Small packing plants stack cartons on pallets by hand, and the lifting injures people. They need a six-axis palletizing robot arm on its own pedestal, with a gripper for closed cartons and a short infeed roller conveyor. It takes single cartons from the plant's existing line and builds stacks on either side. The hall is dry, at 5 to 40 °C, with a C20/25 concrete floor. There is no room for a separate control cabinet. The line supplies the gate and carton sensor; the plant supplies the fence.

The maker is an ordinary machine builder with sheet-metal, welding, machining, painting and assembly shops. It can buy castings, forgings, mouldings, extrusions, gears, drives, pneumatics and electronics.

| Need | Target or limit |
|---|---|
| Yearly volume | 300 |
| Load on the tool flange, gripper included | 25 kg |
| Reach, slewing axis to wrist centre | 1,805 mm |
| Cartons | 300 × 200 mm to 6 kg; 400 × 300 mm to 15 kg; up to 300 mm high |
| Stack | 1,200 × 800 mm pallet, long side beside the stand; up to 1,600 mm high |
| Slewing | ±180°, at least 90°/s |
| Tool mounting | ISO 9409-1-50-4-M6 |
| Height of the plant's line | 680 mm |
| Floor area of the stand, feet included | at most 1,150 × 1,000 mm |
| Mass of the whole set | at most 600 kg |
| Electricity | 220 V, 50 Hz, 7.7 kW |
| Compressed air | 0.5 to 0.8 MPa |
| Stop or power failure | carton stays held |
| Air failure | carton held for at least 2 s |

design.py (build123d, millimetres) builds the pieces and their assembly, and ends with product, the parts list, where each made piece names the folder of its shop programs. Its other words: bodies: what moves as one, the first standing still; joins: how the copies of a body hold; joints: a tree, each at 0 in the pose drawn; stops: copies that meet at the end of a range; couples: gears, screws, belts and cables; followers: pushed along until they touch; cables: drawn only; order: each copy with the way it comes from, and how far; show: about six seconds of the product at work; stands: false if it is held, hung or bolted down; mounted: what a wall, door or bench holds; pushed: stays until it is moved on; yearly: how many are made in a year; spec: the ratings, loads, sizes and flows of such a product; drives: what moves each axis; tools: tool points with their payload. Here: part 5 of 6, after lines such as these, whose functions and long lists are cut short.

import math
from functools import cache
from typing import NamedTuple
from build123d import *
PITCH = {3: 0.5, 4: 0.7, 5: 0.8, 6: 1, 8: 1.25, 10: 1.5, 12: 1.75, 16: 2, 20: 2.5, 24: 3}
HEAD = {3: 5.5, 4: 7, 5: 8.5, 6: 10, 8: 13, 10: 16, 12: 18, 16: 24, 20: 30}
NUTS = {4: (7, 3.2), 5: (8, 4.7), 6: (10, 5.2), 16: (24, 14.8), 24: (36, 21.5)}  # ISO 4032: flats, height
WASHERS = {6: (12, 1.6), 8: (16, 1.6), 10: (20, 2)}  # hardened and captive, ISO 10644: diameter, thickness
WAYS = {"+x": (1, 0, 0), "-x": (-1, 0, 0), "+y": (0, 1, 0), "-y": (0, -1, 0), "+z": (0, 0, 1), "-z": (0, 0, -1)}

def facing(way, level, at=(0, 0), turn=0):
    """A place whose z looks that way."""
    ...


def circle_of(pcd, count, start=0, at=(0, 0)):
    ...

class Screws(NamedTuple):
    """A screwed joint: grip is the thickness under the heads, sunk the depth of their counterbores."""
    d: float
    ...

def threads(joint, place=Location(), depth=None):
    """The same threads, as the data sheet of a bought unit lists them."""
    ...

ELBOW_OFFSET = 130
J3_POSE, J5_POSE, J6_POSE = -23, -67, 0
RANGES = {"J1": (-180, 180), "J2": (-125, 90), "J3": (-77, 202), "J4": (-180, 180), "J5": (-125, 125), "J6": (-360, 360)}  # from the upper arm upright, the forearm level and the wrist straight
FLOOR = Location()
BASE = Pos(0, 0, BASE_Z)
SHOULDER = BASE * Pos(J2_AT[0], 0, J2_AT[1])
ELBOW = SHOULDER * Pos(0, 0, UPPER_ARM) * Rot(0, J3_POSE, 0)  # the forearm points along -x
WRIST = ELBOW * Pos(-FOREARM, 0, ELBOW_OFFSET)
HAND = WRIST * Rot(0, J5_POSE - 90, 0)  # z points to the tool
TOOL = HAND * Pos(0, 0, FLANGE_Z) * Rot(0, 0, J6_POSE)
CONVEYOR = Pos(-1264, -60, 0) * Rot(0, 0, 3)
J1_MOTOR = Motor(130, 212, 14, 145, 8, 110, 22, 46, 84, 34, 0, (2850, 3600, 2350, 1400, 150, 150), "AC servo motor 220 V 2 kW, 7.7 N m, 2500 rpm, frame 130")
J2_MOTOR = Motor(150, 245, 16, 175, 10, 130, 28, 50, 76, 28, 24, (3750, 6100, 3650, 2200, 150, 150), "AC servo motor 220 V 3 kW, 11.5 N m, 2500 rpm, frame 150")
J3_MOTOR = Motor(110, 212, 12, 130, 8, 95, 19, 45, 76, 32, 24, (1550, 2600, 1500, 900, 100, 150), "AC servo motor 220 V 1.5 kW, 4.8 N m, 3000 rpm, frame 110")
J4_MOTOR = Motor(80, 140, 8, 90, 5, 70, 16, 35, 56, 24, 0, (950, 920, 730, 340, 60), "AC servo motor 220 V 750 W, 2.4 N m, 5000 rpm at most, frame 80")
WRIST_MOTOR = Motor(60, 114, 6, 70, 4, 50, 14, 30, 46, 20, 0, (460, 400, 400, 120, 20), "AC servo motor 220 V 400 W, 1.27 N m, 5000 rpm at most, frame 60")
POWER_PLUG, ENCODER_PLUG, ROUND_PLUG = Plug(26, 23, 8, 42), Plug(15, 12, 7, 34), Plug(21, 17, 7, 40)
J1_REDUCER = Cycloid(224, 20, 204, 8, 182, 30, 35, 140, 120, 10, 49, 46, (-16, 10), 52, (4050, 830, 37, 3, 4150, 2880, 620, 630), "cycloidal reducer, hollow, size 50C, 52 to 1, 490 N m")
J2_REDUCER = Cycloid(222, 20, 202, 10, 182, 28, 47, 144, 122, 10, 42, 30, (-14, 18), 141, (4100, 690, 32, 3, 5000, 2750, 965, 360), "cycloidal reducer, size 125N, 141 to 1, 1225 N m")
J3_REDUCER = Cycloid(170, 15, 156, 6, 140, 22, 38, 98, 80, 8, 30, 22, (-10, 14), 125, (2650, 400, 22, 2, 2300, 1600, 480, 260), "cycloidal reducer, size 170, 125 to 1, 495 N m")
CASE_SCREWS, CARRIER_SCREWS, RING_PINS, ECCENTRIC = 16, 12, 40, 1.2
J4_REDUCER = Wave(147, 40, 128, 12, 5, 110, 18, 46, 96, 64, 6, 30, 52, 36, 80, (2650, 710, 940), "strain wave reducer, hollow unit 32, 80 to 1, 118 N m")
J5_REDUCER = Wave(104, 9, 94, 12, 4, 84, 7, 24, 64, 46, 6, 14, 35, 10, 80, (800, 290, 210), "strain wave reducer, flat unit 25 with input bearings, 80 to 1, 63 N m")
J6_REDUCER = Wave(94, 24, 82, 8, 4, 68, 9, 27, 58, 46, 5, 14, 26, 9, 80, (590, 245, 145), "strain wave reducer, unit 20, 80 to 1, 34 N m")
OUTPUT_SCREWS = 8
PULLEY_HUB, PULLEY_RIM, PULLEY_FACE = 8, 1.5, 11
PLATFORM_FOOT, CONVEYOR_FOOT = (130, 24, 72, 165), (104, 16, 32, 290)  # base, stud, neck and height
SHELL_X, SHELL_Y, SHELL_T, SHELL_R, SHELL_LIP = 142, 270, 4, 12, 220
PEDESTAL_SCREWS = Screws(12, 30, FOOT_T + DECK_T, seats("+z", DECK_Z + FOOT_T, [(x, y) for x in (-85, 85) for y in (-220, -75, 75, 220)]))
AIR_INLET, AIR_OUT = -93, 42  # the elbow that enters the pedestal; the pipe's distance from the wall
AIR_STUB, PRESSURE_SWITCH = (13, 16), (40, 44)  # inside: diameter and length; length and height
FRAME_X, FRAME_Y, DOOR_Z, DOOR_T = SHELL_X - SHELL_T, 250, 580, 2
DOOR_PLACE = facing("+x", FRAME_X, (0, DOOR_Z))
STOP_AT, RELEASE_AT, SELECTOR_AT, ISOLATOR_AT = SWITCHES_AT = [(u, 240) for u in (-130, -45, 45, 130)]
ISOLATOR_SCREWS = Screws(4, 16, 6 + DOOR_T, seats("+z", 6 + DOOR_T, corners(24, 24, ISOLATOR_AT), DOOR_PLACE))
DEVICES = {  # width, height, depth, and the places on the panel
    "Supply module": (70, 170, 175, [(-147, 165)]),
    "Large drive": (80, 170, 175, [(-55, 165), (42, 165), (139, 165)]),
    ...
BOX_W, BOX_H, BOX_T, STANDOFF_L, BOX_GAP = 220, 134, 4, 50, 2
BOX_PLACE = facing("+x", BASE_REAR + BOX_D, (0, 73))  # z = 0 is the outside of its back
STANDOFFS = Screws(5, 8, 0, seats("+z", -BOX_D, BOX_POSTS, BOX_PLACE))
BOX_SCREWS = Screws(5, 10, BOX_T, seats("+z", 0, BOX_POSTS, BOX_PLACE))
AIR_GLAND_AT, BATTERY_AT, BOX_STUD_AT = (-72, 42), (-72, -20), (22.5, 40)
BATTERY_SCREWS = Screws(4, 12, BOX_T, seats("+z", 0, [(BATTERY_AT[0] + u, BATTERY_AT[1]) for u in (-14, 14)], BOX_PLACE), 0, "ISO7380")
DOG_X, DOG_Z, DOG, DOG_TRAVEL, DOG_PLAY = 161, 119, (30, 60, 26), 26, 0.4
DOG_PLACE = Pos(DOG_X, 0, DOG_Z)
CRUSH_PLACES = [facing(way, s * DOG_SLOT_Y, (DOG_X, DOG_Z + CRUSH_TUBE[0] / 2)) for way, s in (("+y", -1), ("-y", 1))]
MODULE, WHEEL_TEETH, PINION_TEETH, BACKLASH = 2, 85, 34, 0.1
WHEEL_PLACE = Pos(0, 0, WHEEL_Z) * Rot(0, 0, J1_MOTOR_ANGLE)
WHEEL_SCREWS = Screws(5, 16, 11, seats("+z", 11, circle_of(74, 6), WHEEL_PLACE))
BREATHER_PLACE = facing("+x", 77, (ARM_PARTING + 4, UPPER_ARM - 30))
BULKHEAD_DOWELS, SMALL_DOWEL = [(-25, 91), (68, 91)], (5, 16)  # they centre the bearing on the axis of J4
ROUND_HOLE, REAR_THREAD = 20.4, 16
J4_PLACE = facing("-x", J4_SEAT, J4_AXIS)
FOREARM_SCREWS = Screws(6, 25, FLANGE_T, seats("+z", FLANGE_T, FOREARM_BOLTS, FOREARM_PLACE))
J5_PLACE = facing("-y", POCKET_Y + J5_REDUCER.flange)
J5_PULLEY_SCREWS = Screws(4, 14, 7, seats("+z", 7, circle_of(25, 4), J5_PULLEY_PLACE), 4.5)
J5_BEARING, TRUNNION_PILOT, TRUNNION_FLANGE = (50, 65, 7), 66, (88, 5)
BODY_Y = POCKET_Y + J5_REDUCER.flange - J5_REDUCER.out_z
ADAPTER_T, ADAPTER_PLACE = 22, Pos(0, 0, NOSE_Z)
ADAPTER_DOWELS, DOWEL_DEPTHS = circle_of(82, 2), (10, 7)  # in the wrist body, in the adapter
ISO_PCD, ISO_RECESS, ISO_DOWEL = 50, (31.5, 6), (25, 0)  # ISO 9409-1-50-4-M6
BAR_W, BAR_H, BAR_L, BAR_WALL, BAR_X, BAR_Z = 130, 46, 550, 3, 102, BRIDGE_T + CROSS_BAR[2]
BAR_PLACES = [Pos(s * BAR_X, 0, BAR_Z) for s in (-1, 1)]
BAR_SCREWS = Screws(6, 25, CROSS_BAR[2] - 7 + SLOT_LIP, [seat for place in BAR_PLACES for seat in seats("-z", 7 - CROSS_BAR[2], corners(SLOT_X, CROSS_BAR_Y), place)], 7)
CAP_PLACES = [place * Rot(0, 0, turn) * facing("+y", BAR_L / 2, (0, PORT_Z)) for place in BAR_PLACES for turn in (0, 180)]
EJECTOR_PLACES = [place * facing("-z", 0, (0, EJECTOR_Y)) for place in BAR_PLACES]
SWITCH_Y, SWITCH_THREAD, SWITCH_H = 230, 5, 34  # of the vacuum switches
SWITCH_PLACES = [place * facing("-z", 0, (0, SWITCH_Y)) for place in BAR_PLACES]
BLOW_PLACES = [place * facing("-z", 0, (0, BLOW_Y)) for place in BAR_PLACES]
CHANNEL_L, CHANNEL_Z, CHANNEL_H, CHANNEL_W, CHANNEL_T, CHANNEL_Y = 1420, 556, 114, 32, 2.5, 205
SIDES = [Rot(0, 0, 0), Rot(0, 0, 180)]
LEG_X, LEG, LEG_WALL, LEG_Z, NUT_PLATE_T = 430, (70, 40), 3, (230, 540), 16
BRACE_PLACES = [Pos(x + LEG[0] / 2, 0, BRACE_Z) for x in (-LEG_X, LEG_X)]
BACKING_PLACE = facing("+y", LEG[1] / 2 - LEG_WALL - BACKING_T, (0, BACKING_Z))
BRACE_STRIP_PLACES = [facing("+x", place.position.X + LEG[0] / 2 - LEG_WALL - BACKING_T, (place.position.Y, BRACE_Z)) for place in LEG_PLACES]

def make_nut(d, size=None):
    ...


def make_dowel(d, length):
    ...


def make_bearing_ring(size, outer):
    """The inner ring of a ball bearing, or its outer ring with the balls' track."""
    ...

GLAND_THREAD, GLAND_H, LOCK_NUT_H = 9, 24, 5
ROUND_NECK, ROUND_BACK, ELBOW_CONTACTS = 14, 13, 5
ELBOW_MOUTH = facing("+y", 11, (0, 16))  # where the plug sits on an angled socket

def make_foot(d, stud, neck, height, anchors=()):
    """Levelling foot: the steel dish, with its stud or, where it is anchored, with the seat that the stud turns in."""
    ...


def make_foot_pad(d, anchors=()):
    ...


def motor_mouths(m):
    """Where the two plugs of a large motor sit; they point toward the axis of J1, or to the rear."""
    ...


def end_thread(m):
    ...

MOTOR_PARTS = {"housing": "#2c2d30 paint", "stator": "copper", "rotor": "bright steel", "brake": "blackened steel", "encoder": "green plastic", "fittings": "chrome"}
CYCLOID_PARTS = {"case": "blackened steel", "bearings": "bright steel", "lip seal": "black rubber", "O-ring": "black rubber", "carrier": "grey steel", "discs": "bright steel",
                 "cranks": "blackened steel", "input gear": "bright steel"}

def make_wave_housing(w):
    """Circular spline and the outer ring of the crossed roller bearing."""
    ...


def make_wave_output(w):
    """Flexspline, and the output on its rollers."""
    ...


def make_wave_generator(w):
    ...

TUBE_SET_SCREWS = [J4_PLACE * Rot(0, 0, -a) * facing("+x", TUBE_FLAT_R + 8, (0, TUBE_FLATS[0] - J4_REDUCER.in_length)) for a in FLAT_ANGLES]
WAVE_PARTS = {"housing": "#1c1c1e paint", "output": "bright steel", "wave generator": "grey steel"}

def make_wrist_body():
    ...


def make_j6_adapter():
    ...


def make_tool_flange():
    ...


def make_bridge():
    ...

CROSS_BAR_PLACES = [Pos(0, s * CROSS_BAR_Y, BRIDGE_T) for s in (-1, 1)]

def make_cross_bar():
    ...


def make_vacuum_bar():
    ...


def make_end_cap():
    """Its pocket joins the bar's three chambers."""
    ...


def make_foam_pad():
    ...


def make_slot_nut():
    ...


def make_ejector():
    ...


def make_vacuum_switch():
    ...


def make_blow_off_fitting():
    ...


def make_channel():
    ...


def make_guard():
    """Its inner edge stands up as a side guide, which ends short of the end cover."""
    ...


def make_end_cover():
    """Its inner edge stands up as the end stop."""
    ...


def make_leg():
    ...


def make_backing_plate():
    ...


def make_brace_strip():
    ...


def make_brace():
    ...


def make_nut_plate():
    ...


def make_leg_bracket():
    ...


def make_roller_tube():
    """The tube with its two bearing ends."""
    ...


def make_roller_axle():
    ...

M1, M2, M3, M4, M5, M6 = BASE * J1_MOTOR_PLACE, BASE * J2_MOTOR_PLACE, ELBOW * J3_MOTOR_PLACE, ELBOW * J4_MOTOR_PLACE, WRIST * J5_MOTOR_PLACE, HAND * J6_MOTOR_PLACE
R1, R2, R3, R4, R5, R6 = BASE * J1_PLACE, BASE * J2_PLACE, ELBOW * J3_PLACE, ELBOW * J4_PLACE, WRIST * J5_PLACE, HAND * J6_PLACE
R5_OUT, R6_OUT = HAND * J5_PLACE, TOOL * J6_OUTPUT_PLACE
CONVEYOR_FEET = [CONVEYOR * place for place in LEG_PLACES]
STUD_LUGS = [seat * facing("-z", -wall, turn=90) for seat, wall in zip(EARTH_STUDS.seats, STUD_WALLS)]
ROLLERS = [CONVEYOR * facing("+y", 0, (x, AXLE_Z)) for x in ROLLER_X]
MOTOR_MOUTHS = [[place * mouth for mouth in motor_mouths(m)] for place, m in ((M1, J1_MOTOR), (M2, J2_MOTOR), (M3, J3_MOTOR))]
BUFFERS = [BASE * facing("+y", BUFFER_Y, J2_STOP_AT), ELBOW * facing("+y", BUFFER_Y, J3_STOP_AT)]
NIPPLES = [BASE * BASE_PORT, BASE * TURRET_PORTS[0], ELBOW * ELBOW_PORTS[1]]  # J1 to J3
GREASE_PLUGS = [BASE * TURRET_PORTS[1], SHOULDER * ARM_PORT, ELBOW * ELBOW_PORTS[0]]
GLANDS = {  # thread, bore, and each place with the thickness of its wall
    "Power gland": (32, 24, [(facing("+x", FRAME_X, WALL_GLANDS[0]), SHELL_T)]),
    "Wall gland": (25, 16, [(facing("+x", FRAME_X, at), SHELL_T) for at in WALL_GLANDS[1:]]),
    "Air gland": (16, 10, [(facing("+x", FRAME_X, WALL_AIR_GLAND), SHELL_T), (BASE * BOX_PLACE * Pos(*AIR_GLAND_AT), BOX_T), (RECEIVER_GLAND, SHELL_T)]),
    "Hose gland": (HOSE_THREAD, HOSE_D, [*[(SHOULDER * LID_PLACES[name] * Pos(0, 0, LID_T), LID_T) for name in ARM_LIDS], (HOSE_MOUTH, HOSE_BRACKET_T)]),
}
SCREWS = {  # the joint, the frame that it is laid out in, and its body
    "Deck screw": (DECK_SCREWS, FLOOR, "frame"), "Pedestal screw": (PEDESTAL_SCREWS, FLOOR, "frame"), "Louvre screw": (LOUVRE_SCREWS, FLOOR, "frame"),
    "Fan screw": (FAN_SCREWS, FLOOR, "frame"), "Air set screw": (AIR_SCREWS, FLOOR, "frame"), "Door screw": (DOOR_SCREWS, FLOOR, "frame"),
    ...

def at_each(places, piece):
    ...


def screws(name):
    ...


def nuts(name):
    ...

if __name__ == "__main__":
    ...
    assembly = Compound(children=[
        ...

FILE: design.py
        WRIST * facing("+y", -BODY_Y) * make_bearing_ring(J5_BEARING, True),  # J5 bearing outer ring-1
        HAND * make_wrist_body(),  # Wrist body-1
        HAND * ADAPTER_PLACE * make_j6_adapter(),  # J6 adapter-1
        *at_each([HAND * ADAPTER_PLACE * Pos(*at, -10) for at in ADAPTER_DOWELS], make_dowel(*SMALL_DOWEL)),  # Adapter dowel
        R6 * make_wave_housing(J6_REDUCER),  # J6 reducer housing-1
        R6_OUT * make_wave_output(J6_REDUCER),  # J6 reducer output-1
        M6 * Pos(0, 0, ADAPTER_T) * make_wave_generator(J6_REDUCER),  # J6 reducer wave generator-1
        TOOL * make_tool_flange(),  # Tool flange-1
        TOOL * Pos(*ISO_DOWEL, -6) * make_dowel(6, 16),  # Flange dowel-1
        TOOL * make_bridge(),  # Bridge-1
        *at_each([TOOL * place for place in CROSS_BAR_PLACES], make_cross_bar()),  # Cross bar

        *at_each([TOOL * place for place in BAR_PLACES], make_vacuum_bar()),  # Vacuum bar
        *at_each([TOOL * seat * Pos(0, 0, -BAR_SCREWS.grip) for seat in BAR_SCREWS.seats], make_slot_nut()),  # Slot nut
        *at_each([TOOL * place for place in CAP_PLACES], make_end_cap()),  # End cap
        *at_each([TOOL * place * Pos(0, 0, BAR_H) for place in BAR_PLACES], make_foam_pad()),  # Foam pad
        *at_each([TOOL * place for place in EJECTOR_PLACES], make_ejector()),  # Ejector
        *at_each([TOOL * place for place in SWITCH_PLACES], make_vacuum_switch()),  # Vacuum switch
        *at_each([TOOL * place for place in BLOW_PLACES], make_blow_off_fitting()),  # Blow-off fitting
        *at_each([CONVEYOR * side for side in SIDES], make_channel()),  # Channel
        *at_each([CONVEYOR * side for side in SIDES], make_guard()),  # Guard
        CONVEYOR * make_end_cover(),  # End cover-1
        *at_each(ROLLERS, make_roller_tube()),  # Roller tube
        *at_each(ROLLERS, make_roller_axle()),  # Roller axle
        *at_each([place * Pos(0, 0, LEG_Z[0]) for place in CONVEYOR_FEET], make_leg()),  # Leg
        *at_each([CONVEYOR * place for place in BRACE_PLACES], make_brace()),  # Brace
        *at_each([CONVEYOR * place for place in BRACE_STRIP_PLACES], make_brace_strip()),  # Brace strip
        *at_each([place * Pos(0, 0, LEG_Z[0] - NUT_PLATE_T) for place in CONVEYOR_FEET], make_nut_plate()),  # Nut plate
        *at_each([place * BACKING_PLACE for place in CONVEYOR_FEET], make_backing_plate()),  # Backing plate
        *at_each(CONVEYOR_FEET, make_leg_bracket()),  # Leg bracket
        *at_each(CONVEYOR_FEET, make_foot(*CONVEYOR_FOOT)),  # Conveyor foot
        *at_each(CONVEYOR_FEET, make_foot_pad(CONVEYOR_FOOT[0])),  # Conveyor foot pad
        *at_each([place * Pos(0, 0, LEG_Z[0] - NUT_PLATE_T - NUTS[16][1]) for place in CONVEYOR_FEET], make_nut(16)),  # Conveyor foot nut
        *nuts("Bracket screw"),  # Bracket nut
        *nuts("Guard screw"),  # Guard nut
        *nuts("End cover screw"),  # End cover nut
        *nuts("Socket screw"),  # Socket nut
        *nuts("Fan screw"),  # Fan nut
        *nuts("Door clip screw"),  # Door clip nut
        *nuts("Wall clip screw"),  # Wall clip nut
        *nuts("Harness clamp screw"),  # Harness clamp nut
        *screws("Deck screw"),  # Deck screw
        *screws("Pedestal screw"),  # Pedestal screw
        *screws("Louvre screw"),  # Louvre screw
        *screws("Fan screw"),  # Fan screw
        *screws("Air set screw"),  # Air set screw
        *screws("Door screw"),  # Door screw
        *screws("Panel screw"),  # Panel screw
        *screws("Device screw"),  # Device screw
        *screws("Board screw"),  # Board screw
        *screws("Earth screw"),  # Earth screw
        *screws("Earth stud screw"),  # Earth stud screw
        *screws("Base screw"),  # Base screw
        *screws("Box screw"),  # Box screw
        *screws("Socket screw"),  # Socket screw
        *screws("Battery screw"),  # Battery screw
        *screws("J1 carrier screw"),  # J1 carrier screw
        *screws("J1 case screw"),  # J1 case screw
        *screws("J1 motor screw"),  # J1 motor screw
        *screws("Wheel screw"),  # Wheel screw
        *screws("Pinion screw"),  # Pinion screw
        *screws("Hose bracket screw"),  # Hose bracket screw
        *screws("J2 case screw"),  # J2 case screw
        *screws("J2 motor screw"),  # J2 motor screw
        *screws("J2 gear screw"),  # J2 gear screw
        *screws("J2 carrier screw"),  # J2 carrier screw
        *screws("J3 carrier screw"),  # J3 carrier screw
        *screws("Lid screw"),  # Lid screw
        *screws("J3 case screw"),  # J3 case screw
        *screws("J3 motor screw"),  # J3 motor screw
        *screws("J3 gear screw"),  # J3 gear screw
        *screws("Valve screw"),  # Valve screw
        *screws("Forearm screw"),  # Forearm screw
        *screws("J4 case screw"),  # J4 case screw
        *screws("J4 motor screw"),  # J4 motor screw
        *screws("Bulkhead screw"),  # Bulkhead screw
        *screws("Rear cover screw"),  # Rear cover screw
        *screws("J4 output screw"),  # J4 output screw
        *screws("Crotch screw"),  # Crotch screw
        *screws("J5 case screw"),  # J5 case screw
        *screws("J5 motor screw"),  # J5 motor screw
        *screws("Motor plate screw"),  # Motor plate screw
        *screws("J5 pulley screw"),  # J5 pulley screw
        *screws("Trunnion screw"),  # Trunnion screw
        *screws("Side cover screw"),  # Side cover screw
        *screws("J5 output screw"),  # J5 output screw
        *screws("Adapter screw"),  # Adapter screw
        *screws("J6 motor screw"),  # J6 motor screw
        *screws("J6 case screw"),  # J6 case screw
        *screws("J6 output screw"),  # J6 output screw
        *screws("Bridge screw"),  # Bridge screw
        *screws("Cross bar screw"),  # Cross bar screw
        *screws("Bar screw"),  # Bar screw
        *screws("Cap screw"),  # Cap screw
        *screws("Ejector screw"),  # Ejector screw
        *screws("Axle screw"),  # Axle screw
        *screws("Guard screw"),  # Guard screw
        *screws("End cover screw"),  # End cover screw
        *screws("Leg screw"),  # Leg screw
        *screws("Bracket screw"),  # Bracket screw
        *screws("J2 stop screw"),  # J2 stop screw
        *screws("J3 stop screw"),  # J3 stop screw
        *screws("Loom clip screw"),  # Loom clip screw
        *screws("Hatch screw"),  # Hatch screw
        *screws("Dog cover screw"),  # Dog cover screw
        *screws("Segment screw"),  # Segment screw
        *screws("Blanking screw"),  # Blanking screw
        *screws("J6 gear screw"),  # J6 gear screw
        *screws("Brace screw"),  # Brace screw
        *screws("Lock screw"),  # Lock screw
        *screws("Receiver screw"),  # Receiver screw
        *screws("Fan box screw"),  # Fan box screw
        *screws("Resistor screw"),  # Resistor screw
        *screws("Isolator screw"),  # Isolator screw
        *screws("Door clip screw"),  # Door clip screw
        *screws("Wall clip screw"),  # Wall clip screw
        *screws("Harness clamp screw"),  # Harness clamp screw
        *screws("Motor clip screw"),  # Motor clip screw
        *screws("Cheek screw"),  # Cheek screw
        *screws("Plug plate screw"),  # Plug plate screw
        *screws("Wrist socket screw"),  # Wrist socket screw
    ])


# ================================================================ the product

def each(name, count):
    return [f"{name}-{k + 1}" for k in range(count)]


def one(*names):
    return [name if name.rpartition("-")[2].isdigit() else name + "-1" for name in names]


def way(frame, towards="+z"):
    return [round(v, 6) for v in (frame * Pos(WAYS[towards])).position - frame.position]


def spot(frame, at=(0, 0, 0)):
    return [round(v, 3) for v in (frame * Pos(at)).position]


def thread(d, a, b, male=False, pitch=None):
    return {"male": male, "d": d, "pitch": pitch or PITCH[d], "from": list(a), "to": list(b)}


def threads_at(d, points, a, b):
    return [thread(d, (*at, a), (*at, b)) for at in points]


def bought(name, grams, finish, material="steel", tapped_holes=()):
    return {"bought": name, "grams": round(grams, 1), "finish": finish, "material": material} | ({"threads": list(tapped_holes)} if tapped_holes else {})


def neck_thread(p, mouth):
    return thread(p.thread, spot(mouth), spot(mouth, (0, 0, p.neck)), True, 1)


def plug_piece(p, poles, grams, finish="chrome"):
    return bought(f"straight round plug with coupling nut M{p.thread} x 1, keyed, {poles}", grams, finish, "brass", [thread(p.thread, (0, 0, 0), (0, 0, p.neck + 0.5), False, 1)])


def elbow_socket_piece(poles):
    return bought(f"angled round socket M{ROUND_PLUG.thread} x 1, keyed, {poles}", 45, "chrome", "zinc",
                  [neck_thread(ROUND_PLUG, ELBOW_MOUTH), thread(REAR_THREAD, (0, 0, 0), (0, 0, -GLAND_THREAD), True, 1.5)])


def motor_pieces(label, m):
    name = m.name + ", with 24 V brake and absolute encoder" + ("" if m is J4_MOTOR else ", oil seal at the shaft")  # these shafts end in a reducer's grease
    necks = [neck_thread(p, mouth) for p, mouth in zip((POWER_PLUG, ENCODER_PLUG), motor_mouths(m))]
    extra = {"rotor": threads_at(end_thread(m), [(0, 0)], m.shaft_length, m.shaft_length - 20),
             "housing": threads_at(m.screw, circle_of(m.pcd, 4, 45), 0, -m.flange) if m is J4_MOTOR else (), "fittings": necks}
    return {f"{label} motor {part}": bought(name, grams, finish, "aluminium" if part == "housing" else "steel", extra.get(part, ())) for (part, finish), grams in zip(MOTOR_PARTS.items(), m.grams)}


def cycloid_pieces(label, r):
    extra = {"carrier": threads_at(r.out_screw, circle_of(r.out_pcd, CARRIER_SCREWS, 180 / CARRIER_SCREWS), r.out_z, r.out_z - 1.9 * r.out_screw),
             "input gear": threads(WHEEL_SCREWS, WHEEL_PLACE, 6.5) if r is J1_REDUCER else ()}
    return {f"{label} reducer {part}": bought(r.name, grams, finish, "rubber NBR" if "rubber" in finish else "alloy steel", extra.get(part, ()))
            for (part, finish), grams in zip(CYCLOID_PARTS.items(), r.grams)}


def wave_pieces(label, w, generator=()):
    extra = {"output": threads_at(w.out_screw, circle_of(w.out_pcd, OUTPUT_SCREWS, 180 / OUTPUT_SCREWS), w.out_z, w.out_z - 10), "wave generator": generator}
    return {f"{label} reducer {part}": bought(w.name, grams, finish, "alloy steel", extra.get(part, ())) for (part, finish), grams in zip(WAVE_PARTS.items(), w.grams)}


def bearing_pieces(label, name, grams):
    return {f"{label} bearing {ring} ring": bought(name, share * grams, "bright steel", "bearing steel") for ring, share in (("inner", 0.35), ("outer", 0.65))}


def gland_pieces(label, grams, finish, material, kind=""):
    d = GLANDS[label][0]
    return {label: bought(f"{kind}cable gland M{d} x 1.5", grams, finish, material, [thread(d, (0, 0, 0), (0, 0, -GLAND_THREAD), True, 1.5)]),
            f"{label} nut": bought(f"{kind}lock nut M{d} x 1.5", 0.15 * grams, finish, material, [thread(d, (0, 0, 0), (0, 0, LOCK_NUT_H), False, 1.5)])}


def screw_piece(joint, finish):
    d, length = joint.d, joint.length
    if joint.standard != "ISO10644":
        return {"bought": f"{joint.standard} M{d}x{length}", "finish": finish}
    washer, t = WASHERS[d]
    grams = 0.00785 * math.pi / 4 * (d**2 * length + 0.85 * HEAD[d] ** 2 * d + (washer**2 - d**2) * t)
    return bought(f"socket cap screw M{d} x {length}, class 12.9, with captive hardened washer {washer} x {t}", grams, finish, "alloy steel", [thread(d, (0, 0, 0), (0, 0, t - length), True)])


def motor(label, number=1, moving=True):
    return [f"{label} motor {part}-{number}" for part in MOTOR_PARTS if f"{label} motor {part}" in PIECES and (moving or part != "rotor")]


def reducer(label, *parts):
    return [f"{label} reducer {part}-1" for part in parts] or [f"{name}-1" for name in PIECES if name.startswith(f"{label} reducer")]


def bearing(label):
    return one(f"{label} bearing inner ring", f"{label} bearing outer ring")


STAND, BLACK, SILVER, STAINLESS, ALUMINIUM = "#46566b paint", "#2c2d30 paint", "#b2b4b7 paint", "stainless steel", "aluminium"
MADE = {
    ("mild steel S235", STAND): ["Platform plate", "Front beam", "Back beam", "Cross tube", "End tube", "Foot boss"],
    ("stainless steel 304", STAINLESS): ["Deck", "Pedestal shell", "Pedestal foot", "Pedestal top", "Gusset", "Door frame", "Door", "Louvre panel", "Panel post", "Hatch lid", "Dog cover",
                                         "Channel", "Guard", "End cover", "Leg", "Brace", "Brace strip", "Nut plate", "Backing plate", "Leg bracket"],
    ("aluminium 5052-H32", ALUMINIUM): ["Control panel", "Fan box", "Plug plate"],
    ("FR4", "green plastic"): ["Brake board"],
    ("ductile iron", BLACK): ["Base", "Turret"],
    ("aluminium A356", BLACK): ["Connector box"],
    ("steel DC01", BLACK): ["Crotch lid"],
    ("mild steel S235", BLACK): ["Hose bracket"],
    ("alloy steel 42CrMo4", "bright steel"): ["J1 wheel", "J1 pinion"],
    ("steel C45", "blackened steel"): ["J1 sleeve", "Drive tube", "Trunnion", "Tool flange"],
    ("alloy steel 42CrMo4", "blackened steel"): ["Stop segment", "Stop dog"],
    ("aluminium A356", SILVER): ["Upper arm", "Elbow", "Forearm", "Rear cover", "Wrist housing", "Side cover", "Wrist body"],  # the links are heat-treated to T6
    ("aluminium 5052-H32", SILVER): ["Shoulder lid", "Elbow lid", "Window lid"],
    ("aluminium 6061-T6", ALUMINIUM): ["Bulkhead", "Motor plate", "J4 sleeve", "J4 pulley", "J5 pulley", "J6 adapter", "Bridge", "Cross bar"],
    ("aluminium 6063-T6", ALUMINIUM): ["Vacuum bar", "Crush tube"],
    ("aluminium 6061-T6", "#1e9fdb paint"): ["End cap"],
    ("foam", "black rubber"): ["Foam pad", "Box gasket"],
}
AIR_SET, ROLLER = "air filter-regulator G1/4, 0.5 to 0.8 MPa, with gauge and shut-off valve", "gravity roller 50 x 400, axle tapped M8"
CONNECTOR = "heavy-duty connector, size 16B, modular: 9 poles of 40 A, 24 poles of 10 A and earth, 400 V, keyed"
SIGNAL_CONNECTOR = "heavy-duty connector, size 16B, 72 poles and screen, 250 V 10 A, keyed"
BUFFER = "stop buffer 48 x 32, polyurethane 90 Shore A on a hardened steel bush of 32, bore 16"
SWIVEL_FOOT = "bolt-down levelling foot M24, base 130, its stud turning captive in the dish, 5 kN in tension, with pad and two sleeved anchor holes"
SERVO_POLES, SIGNAL_POLES = "3 poles and earth of 630 V 14 A, 2 brake poles", "17 poles and screen, 60 V 3 A"
LATCH_POWER, LATCH_SIGNAL = (f"latching wire connector, 4.2 pitch, keyed, {poles} poles in cells of their own, 600 V 9 A" for poles in (6, 9))
STUD = [thread(8, (0, 0, 0), (0, 0, -8), True)]
SWITCH_NECK, SWITCH_COLLAR = [thread(22, (0, 0, 0), (0, 0, -DOOR_T - 12), True, 1)], [thread(22, (0, 0, 0), (0, 0, -14), False, 1)]
PULLEY_THREAD = [thread(4, (0, 14, PULLEY_HUB - 3), (0, 7, PULLEY_HUB - 3))]
PIECES = {name: {"folder": name.lower().replace(" ", "_"), "material": material, "finish": finish} for (material, finish), names in MADE.items() for name in names} | {
    "Platform foot": bought(SWIVEL_FOOT, 1130, STAINLESS, "stainless steel"),
    "Platform foot stud": bought(SWIVEL_FOOT, 370, STAINLESS, "stainless steel", [thread(24, (0, 0, PLATFORM_FOOT[3]), (0, 0, PLATFORM_FOOT[2]), True)]),
    "Platform foot pad": bought(SWIVEL_FOOT, 180, "#e08040 plastic", "polyurethane"),
    "Platform foot nut": {"bought": "ISO4032 M24"},
    "Floor anchor": bought("wedge anchor M12 with nut and washer, 10 kN in concrete C20/25", 52, "zinc steel"),  # grams above the floor
    "Conveyor foot": bought("levelling foot M16, base 104, with pad", 950, STAINLESS, "stainless steel", [thread(16, (0, 0, CONVEYOR_FOOT[3]), (0, 0, CONVEYOR_FOOT[2]), True)]),
    "Conveyor foot pad": bought("levelling foot M16, base 104, with pad", 115, "#e08040 plastic", "polyurethane"),
    "Conveyor foot nut": {"bought": "ISO4032 M16"},
    "Bracket nut": {"bought": "ISO4032 M6"},
    "Guard nut": {"bought": "ISO4032 M5"},
    "End cover nut": {"bought": "ISO4032 M5"},
    "Earth nut": {"bought": "ISO4032 M5"},
    "Socket nut": {"bought": "ISO4032 M4"},
    "Fan nut": {"bought": "ISO4032 M4"},
    **{f"{name} nut": {"bought": "ISO4032 M6"} for name in ("Door clip", "Wall clip", "Harness clamp")},
    "Standoff": bought("male-female hexagon standoff M5 x 50 + 8, 8 across flats", 23, "brass", "brass",
                       [thread(5, (0, 0, 0), (0, 0, -STANDOFFS.length), True), thread(5, (0, 0, STANDOFF_L), (0, 0, STANDOFF_L - BOX_SCREWS.length))]),
    "Roller tube": bought(ROLLER, 800, STAINLESS, "stainless steel"),
    "Roller axle": bought(ROLLER, 520, "blackened steel", "steel", [thread(8, (0, 0, s * CHANNEL_Y), (0, 0, s * (CHANNEL_Y - 18))) for s in (-1, 1)]),
    "Fan": bought("fan 120 x 38, 24 V 12 W, 230 m3/h free, 150 Pa shut", 280, "black plastic", "PBT"),
    "Fan box spacer": bought("spacer sleeve 4.3 x 8 x 25", 2.4, ALUMINIUM, "aluminium"),
    "Filter mat": bought("filter mat G3, open to air, cut to 206 x 300 x 8", 12, "white plastic", "felt"),
    "Hinge pin": bought("weld-on hinge 10 x 40, the half with the pin", 20, STAINLESS, "stainless steel 304"),
    "Hinge socket": bought("weld-on hinge 10 x 40, the half that lifts off", 17, STAINLESS, "stainless steel 304"),
    "Pressure switch": bought("pressure switch 24 V, opens under 0.45 MPa, on a tee G1/4", 110, "brass", "brass",
                              [thread(AIR_STUB[0], (0, 0, z), (0, 0, z + depth), False, 1.337) for z, depth in ((0, -12), (-PRESSURE_SWITCH[0], 12))]),
    "Check valve": bought("non-return valve G1/4 with two push-in outlets 10", 70, "brass", "brass", [thread(AIR_STUB[0], (0, 0, 0), (0, 0, 10), True, 1.337)]),
    "Air receiver": bought("air receiver 5 litres, 1.6 MPa, with foot and push-in port 10", 3200, STAINLESS, "stainless steel"),
    "Air set": bought(AIR_SET, 520, ALUMINIUM, "aluminium", [thread(AIR_STUB[0], (AIR_INLET, 0, -SHELL_T), (AIR_INLET, 0, -AIR_STUB[1]), True, 1.337)]),
    "Air set knob": bought(AIR_SET, 40, "black plastic", "PA6"),
    "Air set slide": bought(AIR_SET, 30, "#1f5fa8 paint", "aluminium"),
    "Supply module": bought("supply module 220 V 40 A to a 310 V DC link, with soft start and brake chopper", 2400, "dark grey plastic", "PC"),
    "Large drive": bought("servo axis module 310 V DC 3 kW, 40 A peak, with link fuse and safe torque off", 2100, "dark grey plastic", "PC"),
    "Small drive": bought("servo axis module 310 V DC 750 W, 10 A peak, with link fuse and safe torque off", 1000, "dark grey plastic", "PC"),
    "Braking resistor": bought("braking resistor 25 ohm 300 W, with thermal switch", 600, ALUMINIUM, "aluminium"),
    "Motion controller": bought("six-axis motion controller 24 V 20 W, with inputs and outputs", 800, "light grey plastic", "PC"),
    "Power supply": bought("power supply 220 V to 24 V 10 A, proof against short circuit", 900, ALUMINIUM, "aluminium"),
    "Breaker": bought("circuit breaker, two poles, 40 A", 240, "white plastic", "PA6"),
    "Control breaker": bought("circuit breaker, one pole and neutral, 6 A", 120, "white plastic", "PA6"),
    "Mains filter": bought("mains filter 250 V 40 A", 550, "zinc steel"),
    "Contactor": bought("contactor 40 A, 24 V coil, with mirror contact", 420, "light grey plastic", "PA6"),
    "Safety relay": bought("safety relay 24 V, six two-channel inputs, one instant and two off-delayed outputs (0.5 and 0.6 s), monitored reset and feedback loop", 300, "yellow plastic", "PA6"),
    "Emergency stop": bought("emergency stop mushroom head 40, for a 22 mm hole", 40, "red plastic", "PA6", SWITCH_NECK),
    "Stop contacts": bought("contact block with collar, two breaking contacts, 24 V 6 A", 70, "dark grey plastic", "PA6", SWITCH_COLLAR),
    "Isolator": bought("isolator handle, lockable, four-hole fixing 48 x 48", 60, "red plastic", "PA6"),
    "Isolator contacts": bought("load-break switch, four-hole fixing, two poles, 250 V 40 A", 170, "dark grey plastic", "PA6", threads(ISOLATOR_SCREWS, DOOR_PLACE * Pos(*ISOLATOR_AT))),
    "Release button": bought("push button with guard ring, momentary, for a 22 mm hole", 25, "black plastic", "PA6", SWITCH_NECK),
    "Release contacts": bought("contact block with collar, two making contacts, 24 V 6 A", 60, "dark grey plastic", "PA6", SWITCH_COLLAR),
    "Brake selector": bought("key selector, off and six positions, key free at off only, for a 22 mm hole", 60, "chrome", "zinc", SWITCH_NECK),
    "Selector contacts": bought("cam switch with collar, 24 V 6 A: one pole of six ways, one closed at 1 to 6, two closed at off only", 90, "dark grey plastic", "PA6", SWITCH_COLLAR),
    "Earth bar": bought("earth bar, six screw terminals for 10 mm2, tinned, with toothed feet", 110, "zinc steel", "brass"),
    "Board spacer": bought("spacer sleeve 3.2 x 6 x 10", 0.3, "white plastic", "PA6"),
    "Earth lug": bought("ring terminal M5 for 6 mm2, earth", 2.2, "brass", "copper"),
    **gland_pieces("Wall gland", 16, "black plastic", "PA6"), **gland_pieces("Air gland", 32, "chrome", "brass"),
    **gland_pieces("Hose gland", 36, "black plastic", "PA6", "divisible "), **gland_pieces("Power gland", 24, "black plastic", "PA6"),
    "Round socket": bought("round socket M20 x 1.5, keyed, 17 poles, 60 V 3 A", 40, "chrome", "brass", [thread(20, (0, 0, 0), (0, 0, ROUND_NECK), True, 1.5)]),
    "Round socket nut": bought("lock nut M20 x 1.5", 8, "chrome", "brass", [thread(20, (0, 0, 0), (0, 0, LOCK_NUT_H), False, 1.5)]),
    "Elbow power socket": elbow_socket_piece(SERVO_POLES), "Elbow signal socket": elbow_socket_piece(SIGNAL_POLES),
    "Elbow socket nut": bought("lock nut M16 x 1.5", 6, "chrome", "brass", [thread(REAR_THREAD, (0, 0, 0), (0, 0, LOCK_NUT_H), False, 1.5)]),
    "Round plug": plug_piece(ROUND_PLUG, SERVO_POLES, 55), "Round signal plug": plug_piece(ROUND_PLUG, SIGNAL_POLES, 55),
    "Power plug": plug_piece(POWER_PLUG, "3 poles and earth of 630 V 30 A, 2 brake poles", 95, "black plastic"),
    "Encoder plug": plug_piece(ENCODER_PLUG, "8 poles and screen, 30 V 2 A", 22, "black plastic"),
    **{name: bought(LATCH_POWER, 4, "white plastic", "PA6") for name in ("J5 motor plug", "J6 motor plug", "Wrist power socket")},
    **{name: bought(LATCH_SIGNAL, 5, "white plastic", "PA6") for name in ("Wrist encoder plug", "Wrist encoder socket")},
    "Plug plate spacer": bought("spacer sleeve 4.3 x 8 x 3", 0.3, ALUMINIUM, "aluminium"),
    "Base dowel": {"bought": "ISO2338 8x24"},
    "Flange dowel": {"bought": "ISO2338 6x16"},
    "J2 dowel": bought("diamond locating pin 10 x 24, hardened, shank m6, head e7", 12, "bright steel", "steel"),
    "J3 dowel": bought("diamond locating pin 8 x 20, hardened, shank m6, head e7", 6, "bright steel", "steel"),
    "Bulkhead dowel": {"bought": "ISO2338 5x16"},
    "Adapter dowel": {"bought": "ISO2338 5x16"},
    "Base socket": bought(CONNECTOR, 260, "#8e9092 paint", "aluminium"),
    "Harness plug": bought(CONNECTOR, 300, "#a6a8aa paint", "aluminium"),
    "Signal socket": bought(SIGNAL_CONNECTOR, 260, "#8e9092 paint", "aluminium"),
    "Signal plug": bought(SIGNAL_CONNECTOR, 300, "#a6a8aa paint", "aluminium"),
    "Encoder battery": bought("encoder battery pack 3.6 V, primary lithium, fused, in its holder", 90, "black plastic", "ABS", threads(BATTERY_SCREWS, BOX_PLACE * Pos(*BATTERY_AT))),
    "J1 sleeve seal": bought("rotary shaft seal 45 x 62 x 8, type A, nbr", 22, "black rubber", "rubber"),
    "Pinion washer": bought("shaft end washer 6.6 x 30 x 3", 16, "blackened steel"),
    "Cable bush": bought("slit plastic snap bush, flanged, 37 x 39 x 16", 4, "dark grey plastic", "PA6"),
    "Buffer": bought(BUFFER, 36, "black rubber", "polyurethane"),
    "Buffer bush": bought(BUFFER, 149, "zinc steel"),
    "Stop pad": bought("buffer plug for square tube 20 x 2, polyurethane 90 Shore A", 4, "black rubber", "rubber"),
    "Loom clip": bought("P-clip 31 x 15, rubber lined", 22, "zinc steel"),
    "Cable clip": bought("P-clip 22 x 15, rubber lined", 18, "blackened steel"),
    "Harness clamp": bought("P-clip 32 x 15, rubber lined, hinged to open in place", 26, "zinc steel"),
    "Grease nipple": bought("grease nipple M8", 8, "zinc steel", "steel", STUD),
    "Grease plug": bought("screw plug M8", 7, "blackened steel", "steel", STUD),
    "Breather": bought("breather M8 with ball cap", 20, "black plastic", "PA6", STUD),
    "Air valve": bought("twin solenoid valve, 3/2 normally open and 2/2 normally closed, 24 V 3 W each, G1/4", 260, "#dcdcde plastic", "aluminium"),
    "Ejector": bought("multistage vacuum ejector, 0.5 MPa, suction 360 litres a minute, with non-return valve, O-ring and silencer", 210, ALUMINIUM, "aluminium"),
    "Vacuum switch": bought("vacuum switch M5, 24 V, two outputs with set points from 0 to 100 kPa, with sealing ring", 20, "dark grey plastic", "PBT", [thread(SWITCH_THREAD, (0, 0, 0), (0, 0, -5), True)]),
    "Blow-off fitting": bought("push-in fitting M5 for tube 6, with non-return valve and sealing ring", 9, "chrome", "brass", [thread(SWITCH_THREAD, (0, 0, 0), (0, 0, -5), True)]),
    "Slot nut": bought("slot nut, slot 8, M6", 10, "zinc steel", "steel", [thread(6, (0, 0, 0), (0, 0, -6))]),
    "J4 motor pulley": bought("timing pulley HTD 5M, 24 teeth, 9 mm belt, bore 16, keyway", 42, ALUMINIUM, "aluminium", PULLEY_THREAD),
    "J5 motor pulley": bought("timing pulley HTD 5M, 24 teeth, 9 mm belt, bore 14, keyway", 45, ALUMINIUM, "aluminium", PULLEY_THREAD),
    "J4 belt": bought("timing belt round-tooth 5 mm, 9 wide, endless, 260 long, 52 teeth", 9, "black rubber", "rubber") | {"flexible": True},
    "J5 belt": bought("timing belt round-tooth 5 mm, 9 wide, endless, 415 long, 83 teeth", 14, "black rubber", "rubber") | {"flexible": True},
    "Tube set screw": {"bought": "ISO4026 M5x8"},
    "Pulley set screw": {"bought": "ISO4026 M4x5"},
    **motor_pieces("J1", J1_MOTOR), **motor_pieces("J2", J2_MOTOR), **motor_pieces("J3", J3_MOTOR), **motor_pieces("J4", J4_MOTOR), **motor_pieces("Wrist", WRIST_MOTOR),
    **cycloid_pieces("J1", J1_REDUCER), **cycloid_pieces("J2", J2_REDUCER), **cycloid_pieces("J3", J3_REDUCER),
    **wave_pieces("J4", J4_REDUCER, threads(Screws(5, 8, 0, TUBE_SET_SCREWS), J4_PLACE, 8)),
    **wave_pieces("J5", J5_REDUCER, threads(J5_PULLEY_SCREWS, J5_PLACE)), **wave_pieces("J6", J6_REDUCER),
    **{name: bought(unit.name, grams, "bright steel", "bearing steel")
       for name, unit, grams in (("J1 reducer gear bearing", J1_REDUCER, 83), ("J5 reducer input bearing", J5_REDUCER, 15), ("J5 reducer pilot bearing", J5_REDUCER, 5))},
    # The bearing of J1 runs in its reducer's grease; the others lie in dry rooms, and are greased for life.
    **bearing_pieces("J1", "ball bearing 6811 C3, 55 x 72 x 9", 83), **bearing_pieces("J4", "ball bearing 6807 2Z, 35 x 47 x 7", 29),
    **bearing_pieces("J5", "ball bearing 6810 2RS C3, 50 x 65 x 7", 52), **bearing_pieces("Sleeve", "ball bearing 6705 2Z C3, 25 x 32 x 4", 7),
    # Screws are A2-70 on the stand and the conveyor, and class 12.9 with zinc flake on the arm; all go in with threadlocker.
    # On aluminium they are drawn up to 180 MPa under the washer: the carriers of J2 and J3 then hold 4300 and 1800 N m by friction.
    **{name: screw_piece(joint, STAINLESS if frame is FLOOR or frame is CONVEYOR else "zinc steel") for name, (joint, frame, body) in SCREWS.items()},
}

CASE, CARRIER = ("case", "bearings", "lip seal", "O-ring"), ("carrier", "discs", "cranks")
LATCH_PAIRS = [one("Wrist encoder socket-1", "Wrist encoder plug-1"), one("Wrist power socket-1", "J6 motor plug"),
               one("Wrist encoder socket-2", "Wrist encoder plug-2"), one("Wrist power socket-2", "J5 motor plug")]
BODIES = {
    "frame": one("Platform plate"),
    "turret": one("Turret", "J1 bearing outer ring", "J1 sleeve seal", "Stop segment", "Hose bracket", "Hose gland-3", "Hose gland nut-3", "Buffer-1", "Buffer bush-1", "Grease nipple-2", "Grease plug-1")
    + one("Cable clip-3") + each("Power plug", 2) + each("Encoder plug", 2)
    + reducer("J1", *CASE) + reducer("J2", *CASE) + motor("J1", moving=False) + motor("J2", moving=False),
    "J1 dog": one("Stop dog"),
    "J1 wheel": one("J1 wheel", "J1 reducer input gear", "J1 bearing inner ring"),
    "J1 rotor": one("J1 motor rotor", "J1 pinion", "Pinion washer"),
    "J2 rotor": one("J2 motor rotor", "J2 reducer input gear"),
    "upper arm": one("Upper arm", "Shoulder lid", "Elbow lid", "Window lid", "Breather", "Grease plug-2", "J2 dowel", "J3 dowel") + each("Hose gland", 2) + each("Hose gland nut", 2)
    + reducer("J2", *CARRIER) + reducer("J3", *CARRIER),
    "forearm": one("Elbow", "Forearm", "Bulkhead", "Rear cover", "Loom clip", "Air valve", "Grease nipple-3", "Grease plug-3", "Buffer-2", "Buffer bush-2", "J4 belt", "J4 bearing outer ring",
                   "J4 reducer housing", "Elbow signal socket", "Round signal plug", "Power plug-3", "Encoder plug-3")
    + each("Bulkhead dowel", 2) + each("Elbow power socket", 3) + each("Elbow socket nut", 4) + each("Round plug", 3) + reducer("J3", *CASE) + motor("J3", moving=False) + motor("J4", moving=False),
    "J3 rotor": one("J3 motor rotor", "J3 reducer input gear"),
    "J4 shaft": one("Drive tube", "J4 pulley", "J4 bearing inner ring", "Sleeve bearing outer ring", "J4 reducer wave generator", "Pulley set screw-1", "Pulley set screw-2")
    + each("Tube set screw", 2),
    "J4 rotor": one("J4 motor rotor", "J4 motor pulley", "Pulley set screw-3"),
    "wrist": one("Wrist housing", "J4 reducer output", "J4 sleeve", "Sleeve bearing inner ring", "Crotch lid", "Motor plate", "J5 belt", "J5 reducer housing", "Trunnion", "J5 bearing inner ring")
    + reducer("J5", "input bearing") + each("Side cover", 2) + motor("Wrist", 1, False) + one("Plug plate") + each("Plug plate spacer", 2) + [name for pair in LATCH_PAIRS for name in pair],
    "J5 pulley": one("J5 pulley", "J5 reducer wave generator"),
    "J5 rotor": one("Wrist motor rotor-1", "J5 motor pulley", "Pulley set screw-4"),
    "wrist body": one("Wrist body", "J5 reducer output", "J5 reducer pilot bearing", "J5 bearing outer ring", "J6 adapter", "J6 reducer housing") + each("Adapter dowel", 2)
    + motor("Wrist", 2, False),
    "J6 rotor": one("Wrist motor rotor-2", "J6 reducer wave generator"),
    "gripper": one("Tool flange", "J6 reducer output", "Flange dowel", "Bridge") + each("Cross bar", 2) + each("Vacuum bar", 2) + each("Slot nut", 8) + each("End cap", 4)
    + each("Foam pad", 2) + each("Ejector", 2) + each("Vacuum switch", 2) + each("Blow-off fitting", 2),
    **{f"roller {k + 1}": [name] for k, name in enumerate(each("Roller tube", len(ROLLERS)))},
}
for screw_name, (screw_joint, screw_frame, screw_body) in SCREWS.items():
    BODIES[screw_body] += each(screw_name, len(screw_joint.seats))


def hinge(name, on, moves, frame, towards="+z", pose=0):
    limits = {"range": [v - pose for v in RANGES[name]]} if name in RANGES else {}
    return {"name": name, "type": "hinge", "on": on, "moves": moves, "at": spot(frame), "axis": way(frame, towards)} | limits


JOINTS = [
    hinge("J1", "frame", "turret", R1, "-z"),
    hinge("J2", "turret", "upper arm", R2),
    hinge("J3", "upper arm", "forearm", R3, pose=J3_POSE),
    hinge("J4", "forearm", "wrist", R4),
    hinge("J5", "wrist", "wrist body", R5, "-z", J5_POSE),
    hinge("J6", "wrist body", "gripper", R6, pose=J6_POSE),
    {"name": "J1 dog", "type": "slide", "on": "frame", "moves": "J1 dog", "at": spot(BASE * DOG_PLACE), "axis": [0, 1, 0], "range": [-DOG_TRAVEL, DOG_TRAVEL]},
    hinge("J1 wheel", "turret", "J1 wheel", BASE * WHEEL_PLACE),
    hinge("J1 rotor", "turret", "J1 rotor", M1, "-z"),
    hinge("J2 rotor", "turret", "J2 rotor", M2),
    hinge("J3 rotor", "forearm", "J3 rotor", M3),
    hinge("J4 shaft", "forearm", "J4 shaft", R4),
    hinge("J4 rotor", "forearm", "J4 rotor", M4, "-z"),
    hinge("J5 pulley", "wrist", "J5 pulley", R5, "-z"),
    hinge("J5 rotor", "wrist", "J5 rotor", M5),
    hinge("J6 rotor", "wrist body", "J6 rotor", M6),
    *[hinge(f"roller {k + 1}", "frame", f"roller {k + 1}", place) for k, place in enumerate(ROLLERS)],
]
COUPLES = [
    {"follows": "J1 wheel", "drive": "J1", "ratio": -J1_REDUCER.ratio, "between": reducer("J1", "input gear", "cranks"), "unit": True},
    {"follows": "J1 rotor", "drive": "J1 wheel", "ratio": -WHEEL_TEETH / PINION_TEETH, "between": one("J1 pinion", "J1 wheel")},
    {"follows": "J2 rotor", "drive": "J2", "ratio": J2_REDUCER.ratio, "between": reducer("J2", "input gear", "cranks"), "unit": True},
    {"follows": "J3 rotor", "drive": "J3", "ratio": -J3_REDUCER.ratio, "between": reducer("J3", "input gear", "cranks"), "unit": True},
    {"follows": "J4 shaft", "drive": "J4", "ratio": -J4_REDUCER.ratio, "between": reducer("J4", "wave generator", "output"), "unit": True},
    {"follows": "J4 rotor", "drive": "J4 shaft", "between": one("J4 motor pulley", "J4 pulley"), "belt": "J4 belt-1"},
    {"follows": "J5 pulley", "drive": "J5", "ratio": -J5_REDUCER.ratio, "between": reducer("J5", "wave generator", "output"), "unit": True},
    {"follows": "J5 rotor", "drive": "J5 pulley", "between": one("J5 motor pulley", "J5 pulley"), "belt": "J5 belt-1"},
    {"follows": "J6 rotor", "drive": "J6", "ratio": -J6_REDUCER.ratio, "between": reducer("J6", "wave generator", "output"), "unit": True},
]

# Each rating is the reducer's, which its motor exceeds through the gearing; the peaks are the drives' current limits.
# At full reach J2 takes 0.6 s or more to come to speed, which keeps the tilt on the bearing of J1 under its 1764 N m; an emergency stop gives 2600 of the 3528 that it bears for a moment.
DRIVES = [{"joint": joint, "by": [f"{label} motor stator-{number}", f"{label} motor rotor-{number}"], "rated": rated, "peak": peak, "speed": speed, "brake": True}
          for joint, label, number, rated, peak, speed in (("J1", "J1", 1, 490, 1225, 104), ("J2", "J2", 1, 1225, 2450, 104), ("J3", "J3", 1, 495, 990, 138),
                                                           ("J4", "J4", 1, 118, 150, 300), ("J5", "Wrist", 1, 63, 137, 223), ("J6", "Wrist", 2, 34, 74, 333))]

JOINS = [
    *[[name, "Platform plate-1", "weld"] for name in one("Front beam", "Back beam") + each("Cross tube", 2) + one("End tube") + each("Foot boss", 4)],  # MAG fillets
    *[[name, "Pedestal shell-1", "weld"] for name in one("Pedestal foot", "Pedestal top", "Door frame") + each("Gusset", 2) + each("Panel post", 4) + each("Hinge pin", 2)],  # TIG
    *[[name, "Door-1", "weld"] for name in each("Hinge socket", 2)],
    *[[f"Leg-{k}", f"Nut plate-{k}", "weld"] for k in range(1, 5)],
    *[[name, "Pedestal top-1", "press"] for name in each("Base dowel", 2)],
    *[[name, "Elbow-1", "press"] for name in each("Bulkhead dowel", 2)], *[[name, "Wrist body-1", "press"] for name in each("Adapter dowel", 2)],
    *[[name, "Upper arm-1", "press"] for name in one("J2 dowel", "J3 dowel")], *[[name, "J1 sleeve-1", "snap"] for name in each("Cable bush", 2)],
    *[[f"Stop pad-{k}", f"Crush tube-{k}", "press"] for k in (1, 2)], *[[name, "Base-1", "glue"] for name in each("Crush tube", 2)],
    ["J1 bearing outer ring-1", "Turret-1", "press"], ["Sleeve bearing outer ring-1", "Drive tube-1", "press"],
    ["J5 bearing outer ring-1", "Wrist body-1", "press"], ["J1 sleeve seal-1", "Turret-1", "press"], ["Flange dowel-1", "Bridge-1", "press"],
    # retaining compound, of the medium strength that a puller parts
    ["J1 bearing inner ring-1", "J1 reducer input gear-1", "glue"], ["J4 bearing inner ring-1", "Drive tube-1", "glue"],
    ["J5 bearing inner ring-1", "Trunnion-1", "glue"], ["J1 sleeve-1", "Base-1", "glue"], ["J4 sleeve-1", "Wrist housing-1", "glue"],
    *[[f"Foam pad-{k}", f"Vacuum bar-{k}", "glue"] for k in (1, 2)],  # adhesive backing
]
# Liquid gasket seals the faces of all reducers and of the motors on them, their screws, the hatch and the end caps of the vacuum bars; it is not drawn


def put(names, frame=None, towards="+z", travel=100):
    names = one(names) if isinstance(names, str) and names[0] != "@" else [names] if isinstance(names, str) else names
    return {"put": names} | ({} if frame is None else {"from": way(frame, towards), "travel": travel})


def group(name, steps, *approach, **how):
    """Built on the bench, then put in as one."""
    return [{"group": name, "steps": steps}, put("@" + name, *approach) | how]


def drive(name, numbers=None):
    """The screws of a joint, one step for each direction."""
    joint, frame, body = SCREWS[name]
    steps = {}
    for k, seat in enumerate(joint.seats):
        if numbers is None or k + 1 in numbers:
            steps.setdefault(tuple(round(v, 4) + 0 for v in way(frame * seat)), []).append(f"{name}-{k + 1}")
    return [{"put": names, "from": list(towards), "travel": joint.length + joint.sunk + 10} for towards, names in steps.items()]


def moved(names, *moves, frame=FLOOR):
    """Put in by several straight moves, listed from the place outward."""
    return {"put": one(*names), "path": [[round(v, 3) for v in (frame * Pos(move)).position - frame.position] for move in moves]}


def gland_steps(name, k):
    place, wall = GLANDS[name][2][k - 1]
    return [put(f"{name}-{k}", place, "+z", 30), put(f"{name} nut-{k}", place, "-z", 60)]


def plug_steps(k):
    return [put(f"{name} plug-{k}", mouth, "+z", 15) for name, mouth in zip(("Power", "Encoder"), MOTOR_MOUTHS[k - 1])]


def port_steps(k, nipple):
    return put(f"Grease {'nipple' if nipple else 'plug'}-{k}", (NIPPLES if nipple else GREASE_PLUGS)[k - 1], "+z", 20)


def buffer_steps(k):
    return [put([f"Buffer-{k}", f"Buffer bush-{k}"], BUFFERS[k - 1], "+z", 20), *drive(f"J{k + 1} stop screw")]


def stud_steps(k):
    """An earth stud from outside; its lug and nut from inside."""
    return [*drive("Earth stud screw", [k]), put(f"Earth lug-{k}", STUD_LUGS[k - 1], "+z", 15), put(f"Earth nut-{k}", STUD_LUGS[k - 1], "+z", 15)]


def rail_nuts(name, joint):
    """Up the inside of the channels."""
    return [moved([f"{name}-{k + 1}"], (0, 0, -60), (0, math.copysign(60, seat.position.Y), 0), frame=CONVEYOR) for k, seat in enumerate(joint.seats)]


def foot_steps(kind, k):
    return group(f"{kind} foot {k}", [put([f"{name}-{k}" for name in (f"{kind} foot", f"{kind} foot stud", f"{kind} foot pad") if name in PIECES]),
                                      put(f"{kind} foot nut-{k}", FLOOR, "+z", 120)], FLOOR, "-z", 150)


def flat(lists):
    return [item for items in lists for item in items]


def bar_steps(k):
    return [put(f"Vacuum bar-{k}"), *[put(f"Slot nut-{n}", TOOL, side, 260) for n, side in zip(range(4 * k - 3, 4 * k + 1), ("-y", "-y", "+y", "+y"))],
            put(f"End cap-{2 * k - 1}", TOOL, "+y", 30), put(f"End cap-{2 * k}", TOOL, "-y", 30), *drive("Cap screw", range(8 * k - 7, 8 * k + 1)),
            put(f"Ejector-{k}", TOOL, "-z", 30), *drive("Ejector screw", (2 * k - 1, 2 * k)), put([f"Vacuum switch-{k}", f"Blow-off fitting-{k}"], TOOL, "-z", 15),
            put(f"Foam pad-{k}", TOOL, "+z", 30)]


def leg_steps(k):
    return [put(f"Leg-{k}"), put(f"Nut plate-{k}", FLOOR, "-z", 30), *foot_steps("Conveyor", k), *drive("Lock screw", [k])]


def bracket_steps(k):
    return [put(f"Backing plate-{k}", FLOOR, "+z", 100), put(f"Leg bracket-{k}", CONVEYOR_FEET[k - 1], "+y", 60), *drive("Leg screw", range(3 * k - 2, 3 * k + 1))]


def trestle_steps(legs, brace):
    return [put(f"Brace-{brace}"), *flat(group(f"leg {k}", leg_steps(k), CONVEYOR, "-x", 50) for k in legs), put([f"Brace strip-{k}" for k in legs], FLOOR, "+z", 200),
            *drive("Brace screw", range(4 * brace - 3, 4 * brace + 1)), *flat(bracket_steps(k) for k in legs)]


ORDER = [
    put("Platform plate"), put(one("Front beam", "Back beam"), FLOOR, "-z"), put(each("Cross tube", 2), FLOOR, "-z"), put("End tube", FLOOR, "-z"), put(each("Foot boss", 4), FLOOR, "-z"),
    *flat(foot_steps("Platform", k) for k in range(1, 5)), put("Deck", FLOOR), *drive("Deck screw"), put(each("Floor anchor", 8), FLOOR, "+z", 300),
    *group("pedestal", [put("Pedestal shell"), put(each("Panel post", 4), FLOOR, "+x", 300), put("Pedestal foot", FLOOR, "-z"), put("Door frame", FLOOR, "+z", 800),
                        put(each("Gusset", 2), FLOOR, "-x"), put("Pedestal top", FLOOR), put(each("Hinge pin", 2), FLOOR, "+x", 20)], FLOOR),
    *[moved([f"Pedestal screw-{k + 1}"], (0, 0, 150), (0, -seat.position.Y / 2, 0), (300, 0, 0)) for k, seat in enumerate(PEDESTAL_SCREWS.seats)],
    put(each("Base dowel", 2), FLOOR, "+z", 30),
    *group("base", [put("Base"), put("J1 sleeve", FLOOR, "+z", 60), put("Cable bush-1", FLOOR, "-z", 120), port_steps(1, True), put("Stop dog", FLOOR, "+z", 40),
                    *flat(group(f"stop {k + 1}", [put(f"Crush tube-{k + 1}"), put(f"Stop pad-{k + 1}", place, "+z", 15)], FLOOR, "+z", 40) for k, place in enumerate(CRUSH_PLACES)),
                    put("Dog cover", FLOOR, "+z", 20), *drive("Dog cover screw"), moved(["Harness clamp"], (0, 0, 10), (120, 0, 0)), *drive("Harness clamp screw"),
                    moved(["Harness clamp nut"], (0, 0, 20), (120, 0, 0))], FLOOR),
    *drive("Base screw"),
    *group("slewing unit", [
        put("Turret"), put(bearing("J1"), FLOOR, "-z"), *drive("Blanking screw"), *drive("Cheek screw"), put("Cable clip-3", FLOOR, "+z", 30), *drive("Motor clip screw"),
        *group("J1 gearing", [put(reducer("J1")), put("J1 wheel", FLOOR, "+z", 50), *drive("Wheel screw")], FLOOR, "-z", 120), *drive("J1 case screw"),
        put("Stop segment", FLOOR, "-z", 30), *drive("Segment screw")], FLOOR, "+z", 160),
    moved(each("J1 carrier screw", CARRIER_SCREWS), (0, 0, -350), (300, 0, 0)), put("J1 sleeve seal", FLOOR, "+z", 25), put("Cable bush-2", FLOOR, "+z", 25),
    moved(["Hatch lid"], (0, 0, -200), (300, 0, 0)), moved(each("Hatch screw", 4), (0, 0, -200), (300, 0, 0)),
    moved(["Filter mat"], (0, 100, 0), (0, 0, -60), (300, 0, 0)), moved(each("Fan box spacer", 4), (0, 100, 0), (0, 0, -60), (300, 0, 0)),
    {"group": "fan box", "steps": [put("Fan box"), put("Fan", FLOOR, "+y", 20), *drive("Fan screw"), put(each("Fan nut", 4), FLOOR, "-y", 40)]},
    {"put": ["@fan box"], "path": [[0, 100, 0], [0, 0, -60], [300, 0, 0]]}, moved(each("Fan box screw", 4), (0, 130, 0), (0, 0, -60), (300, 0, 0)),
    put("Louvre panel", FLOOR, "-y"), *drive("Louvre screw"), moved(["Braking resistor"], (0, -100, 0), (300, 0, 0)), moved(each("Resistor screw", 2), (0, -100, 0), (300, 0, 0)),
    *drive("Wall clip screw"), put("Air gland-3", FLOOR, "+y", 30), *[moved([name], (0, -100, 0), (300, 0, 0)) for name in ("Cable clip-2", "Wall clip nut", "Air gland nut-3")],
    put("Air receiver", FLOOR, "+z", 30), *drive("Receiver screw"),
    put(one("Air set", "Air set knob", "Air set slide"), FLOOR, "-y"), *drive("Air set screw"), *[moved([name], (0, 120, 0), (300, 0, 0)) for name in ("Pressure switch", "Check valve")],
    put(one("Power gland", "Air gland") + each("Wall gland", 2), FLOOR, "+x", 30),
    *[moved([name], (-20, 0, 0), (0, 0, rise), (150, 0, 0)) for name, rise in zip(one("Power gland nut", "Air gland nut") + each("Wall gland nut", 2), (-120, -120, -120, 120))],
    moved(each("Round socket", 3), (-30, 0, 0), (0, 0, 120), (150, 0, 0)), put(each("Round socket nut", 3), FLOOR, "+x", 20),
    *drive("Earth stud screw", [2]), *[moved([name], (-20, 0, 0), (0, 0, 120), (150, 0, 0)) for name in ("Earth lug-2", "Earth nut-2")],
    *group("controls", [put("Control panel"), put(flat(each(name, len(device[3])) for name, device in DEVICES.items()), FLOOR, "+x", 30), *drive("Device screw"),
                        put(each("Board spacer", 4), FLOOR, "+x", 130), put("Brake board", FLOOR, "+x", 130), *drive("Board screw"), put("Earth bar", FLOOR, "+x", 130), *drive("Earth screw")],
           FLOOR, "+x", 320),
    *drive("Panel screw"),
    *group("hose bracket", [put("Hose bracket"), *gland_steps("Hose gland", 3)], FLOOR, "+z", 40), *drive("Hose bracket screw"), port_steps(1, False), port_steps(2, True), *buffer_steps(1),
    *group("J1 drive", [put(motor("J1")), put("J1 pinion", M1, "+z", 40), put("Pinion washer", M1, "+z", 20), *drive("Pinion screw")], FLOOR, "+z", 300), *drive("J1 motor screw"),
    put(reducer("J2"), R2, "+z", 120), *drive("J2 case screw"), put(motor("J2"), M2, "-z", 130), *drive("J2 motor screw"), *drive("J2 gear screw"),
    *group("upper arm", [put("Upper arm"), put(one("J2 dowel", "J3 dowel"), FLOOR, "-y", 30), port_steps(2, False)], FLOOR, "+y"),
    *drive("J2 carrier screw"), put("Breather", SHOULDER * BREATHER_PLACE, "+z", 20),
    *group("elbow", [put("Elbow"), put(reducer("J3"), R3, "+z", 130), *drive("J3 case screw"), put(motor("J3"), M3, "-z", 130), *drive("J3 motor screw"), *drive("J3 gear screw"),
                     *buffer_steps(2), port_steps(3, False), port_steps(3, True), put(each("Bulkhead dowel", 2), ELBOW, "+x", 20),
                     put("Air valve", ELBOW, "+z", 30), *drive("Valve screw"), put("Loom clip", ELBOW, "+z", 30), *drive("Loom clip screw")], FLOOR, "-y"),
    *drive("J3 carrier screw"), put("Forearm", ELBOW, "-x"),
    *[moved([f"Forearm screw-{k + 1}"], (-27, 0, 0), (0, 2 * seat.position.Y, 2 * (seat.position.Z - ELBOW_OFFSET)), frame=ELBOW) for k, seat in enumerate(FOREARM_SCREWS.seats)],
    *group("J4 gearing", [put(reducer("J4")), put("Drive tube", ELBOW, "+x", 40), *[put(f"Tube set screw-{k + 1}", ELBOW * seat, "+z", 15) for k, seat in enumerate(TUBE_SET_SCREWS)]],
           ELBOW, "-x", 720),
    *drive("J4 case screw"),
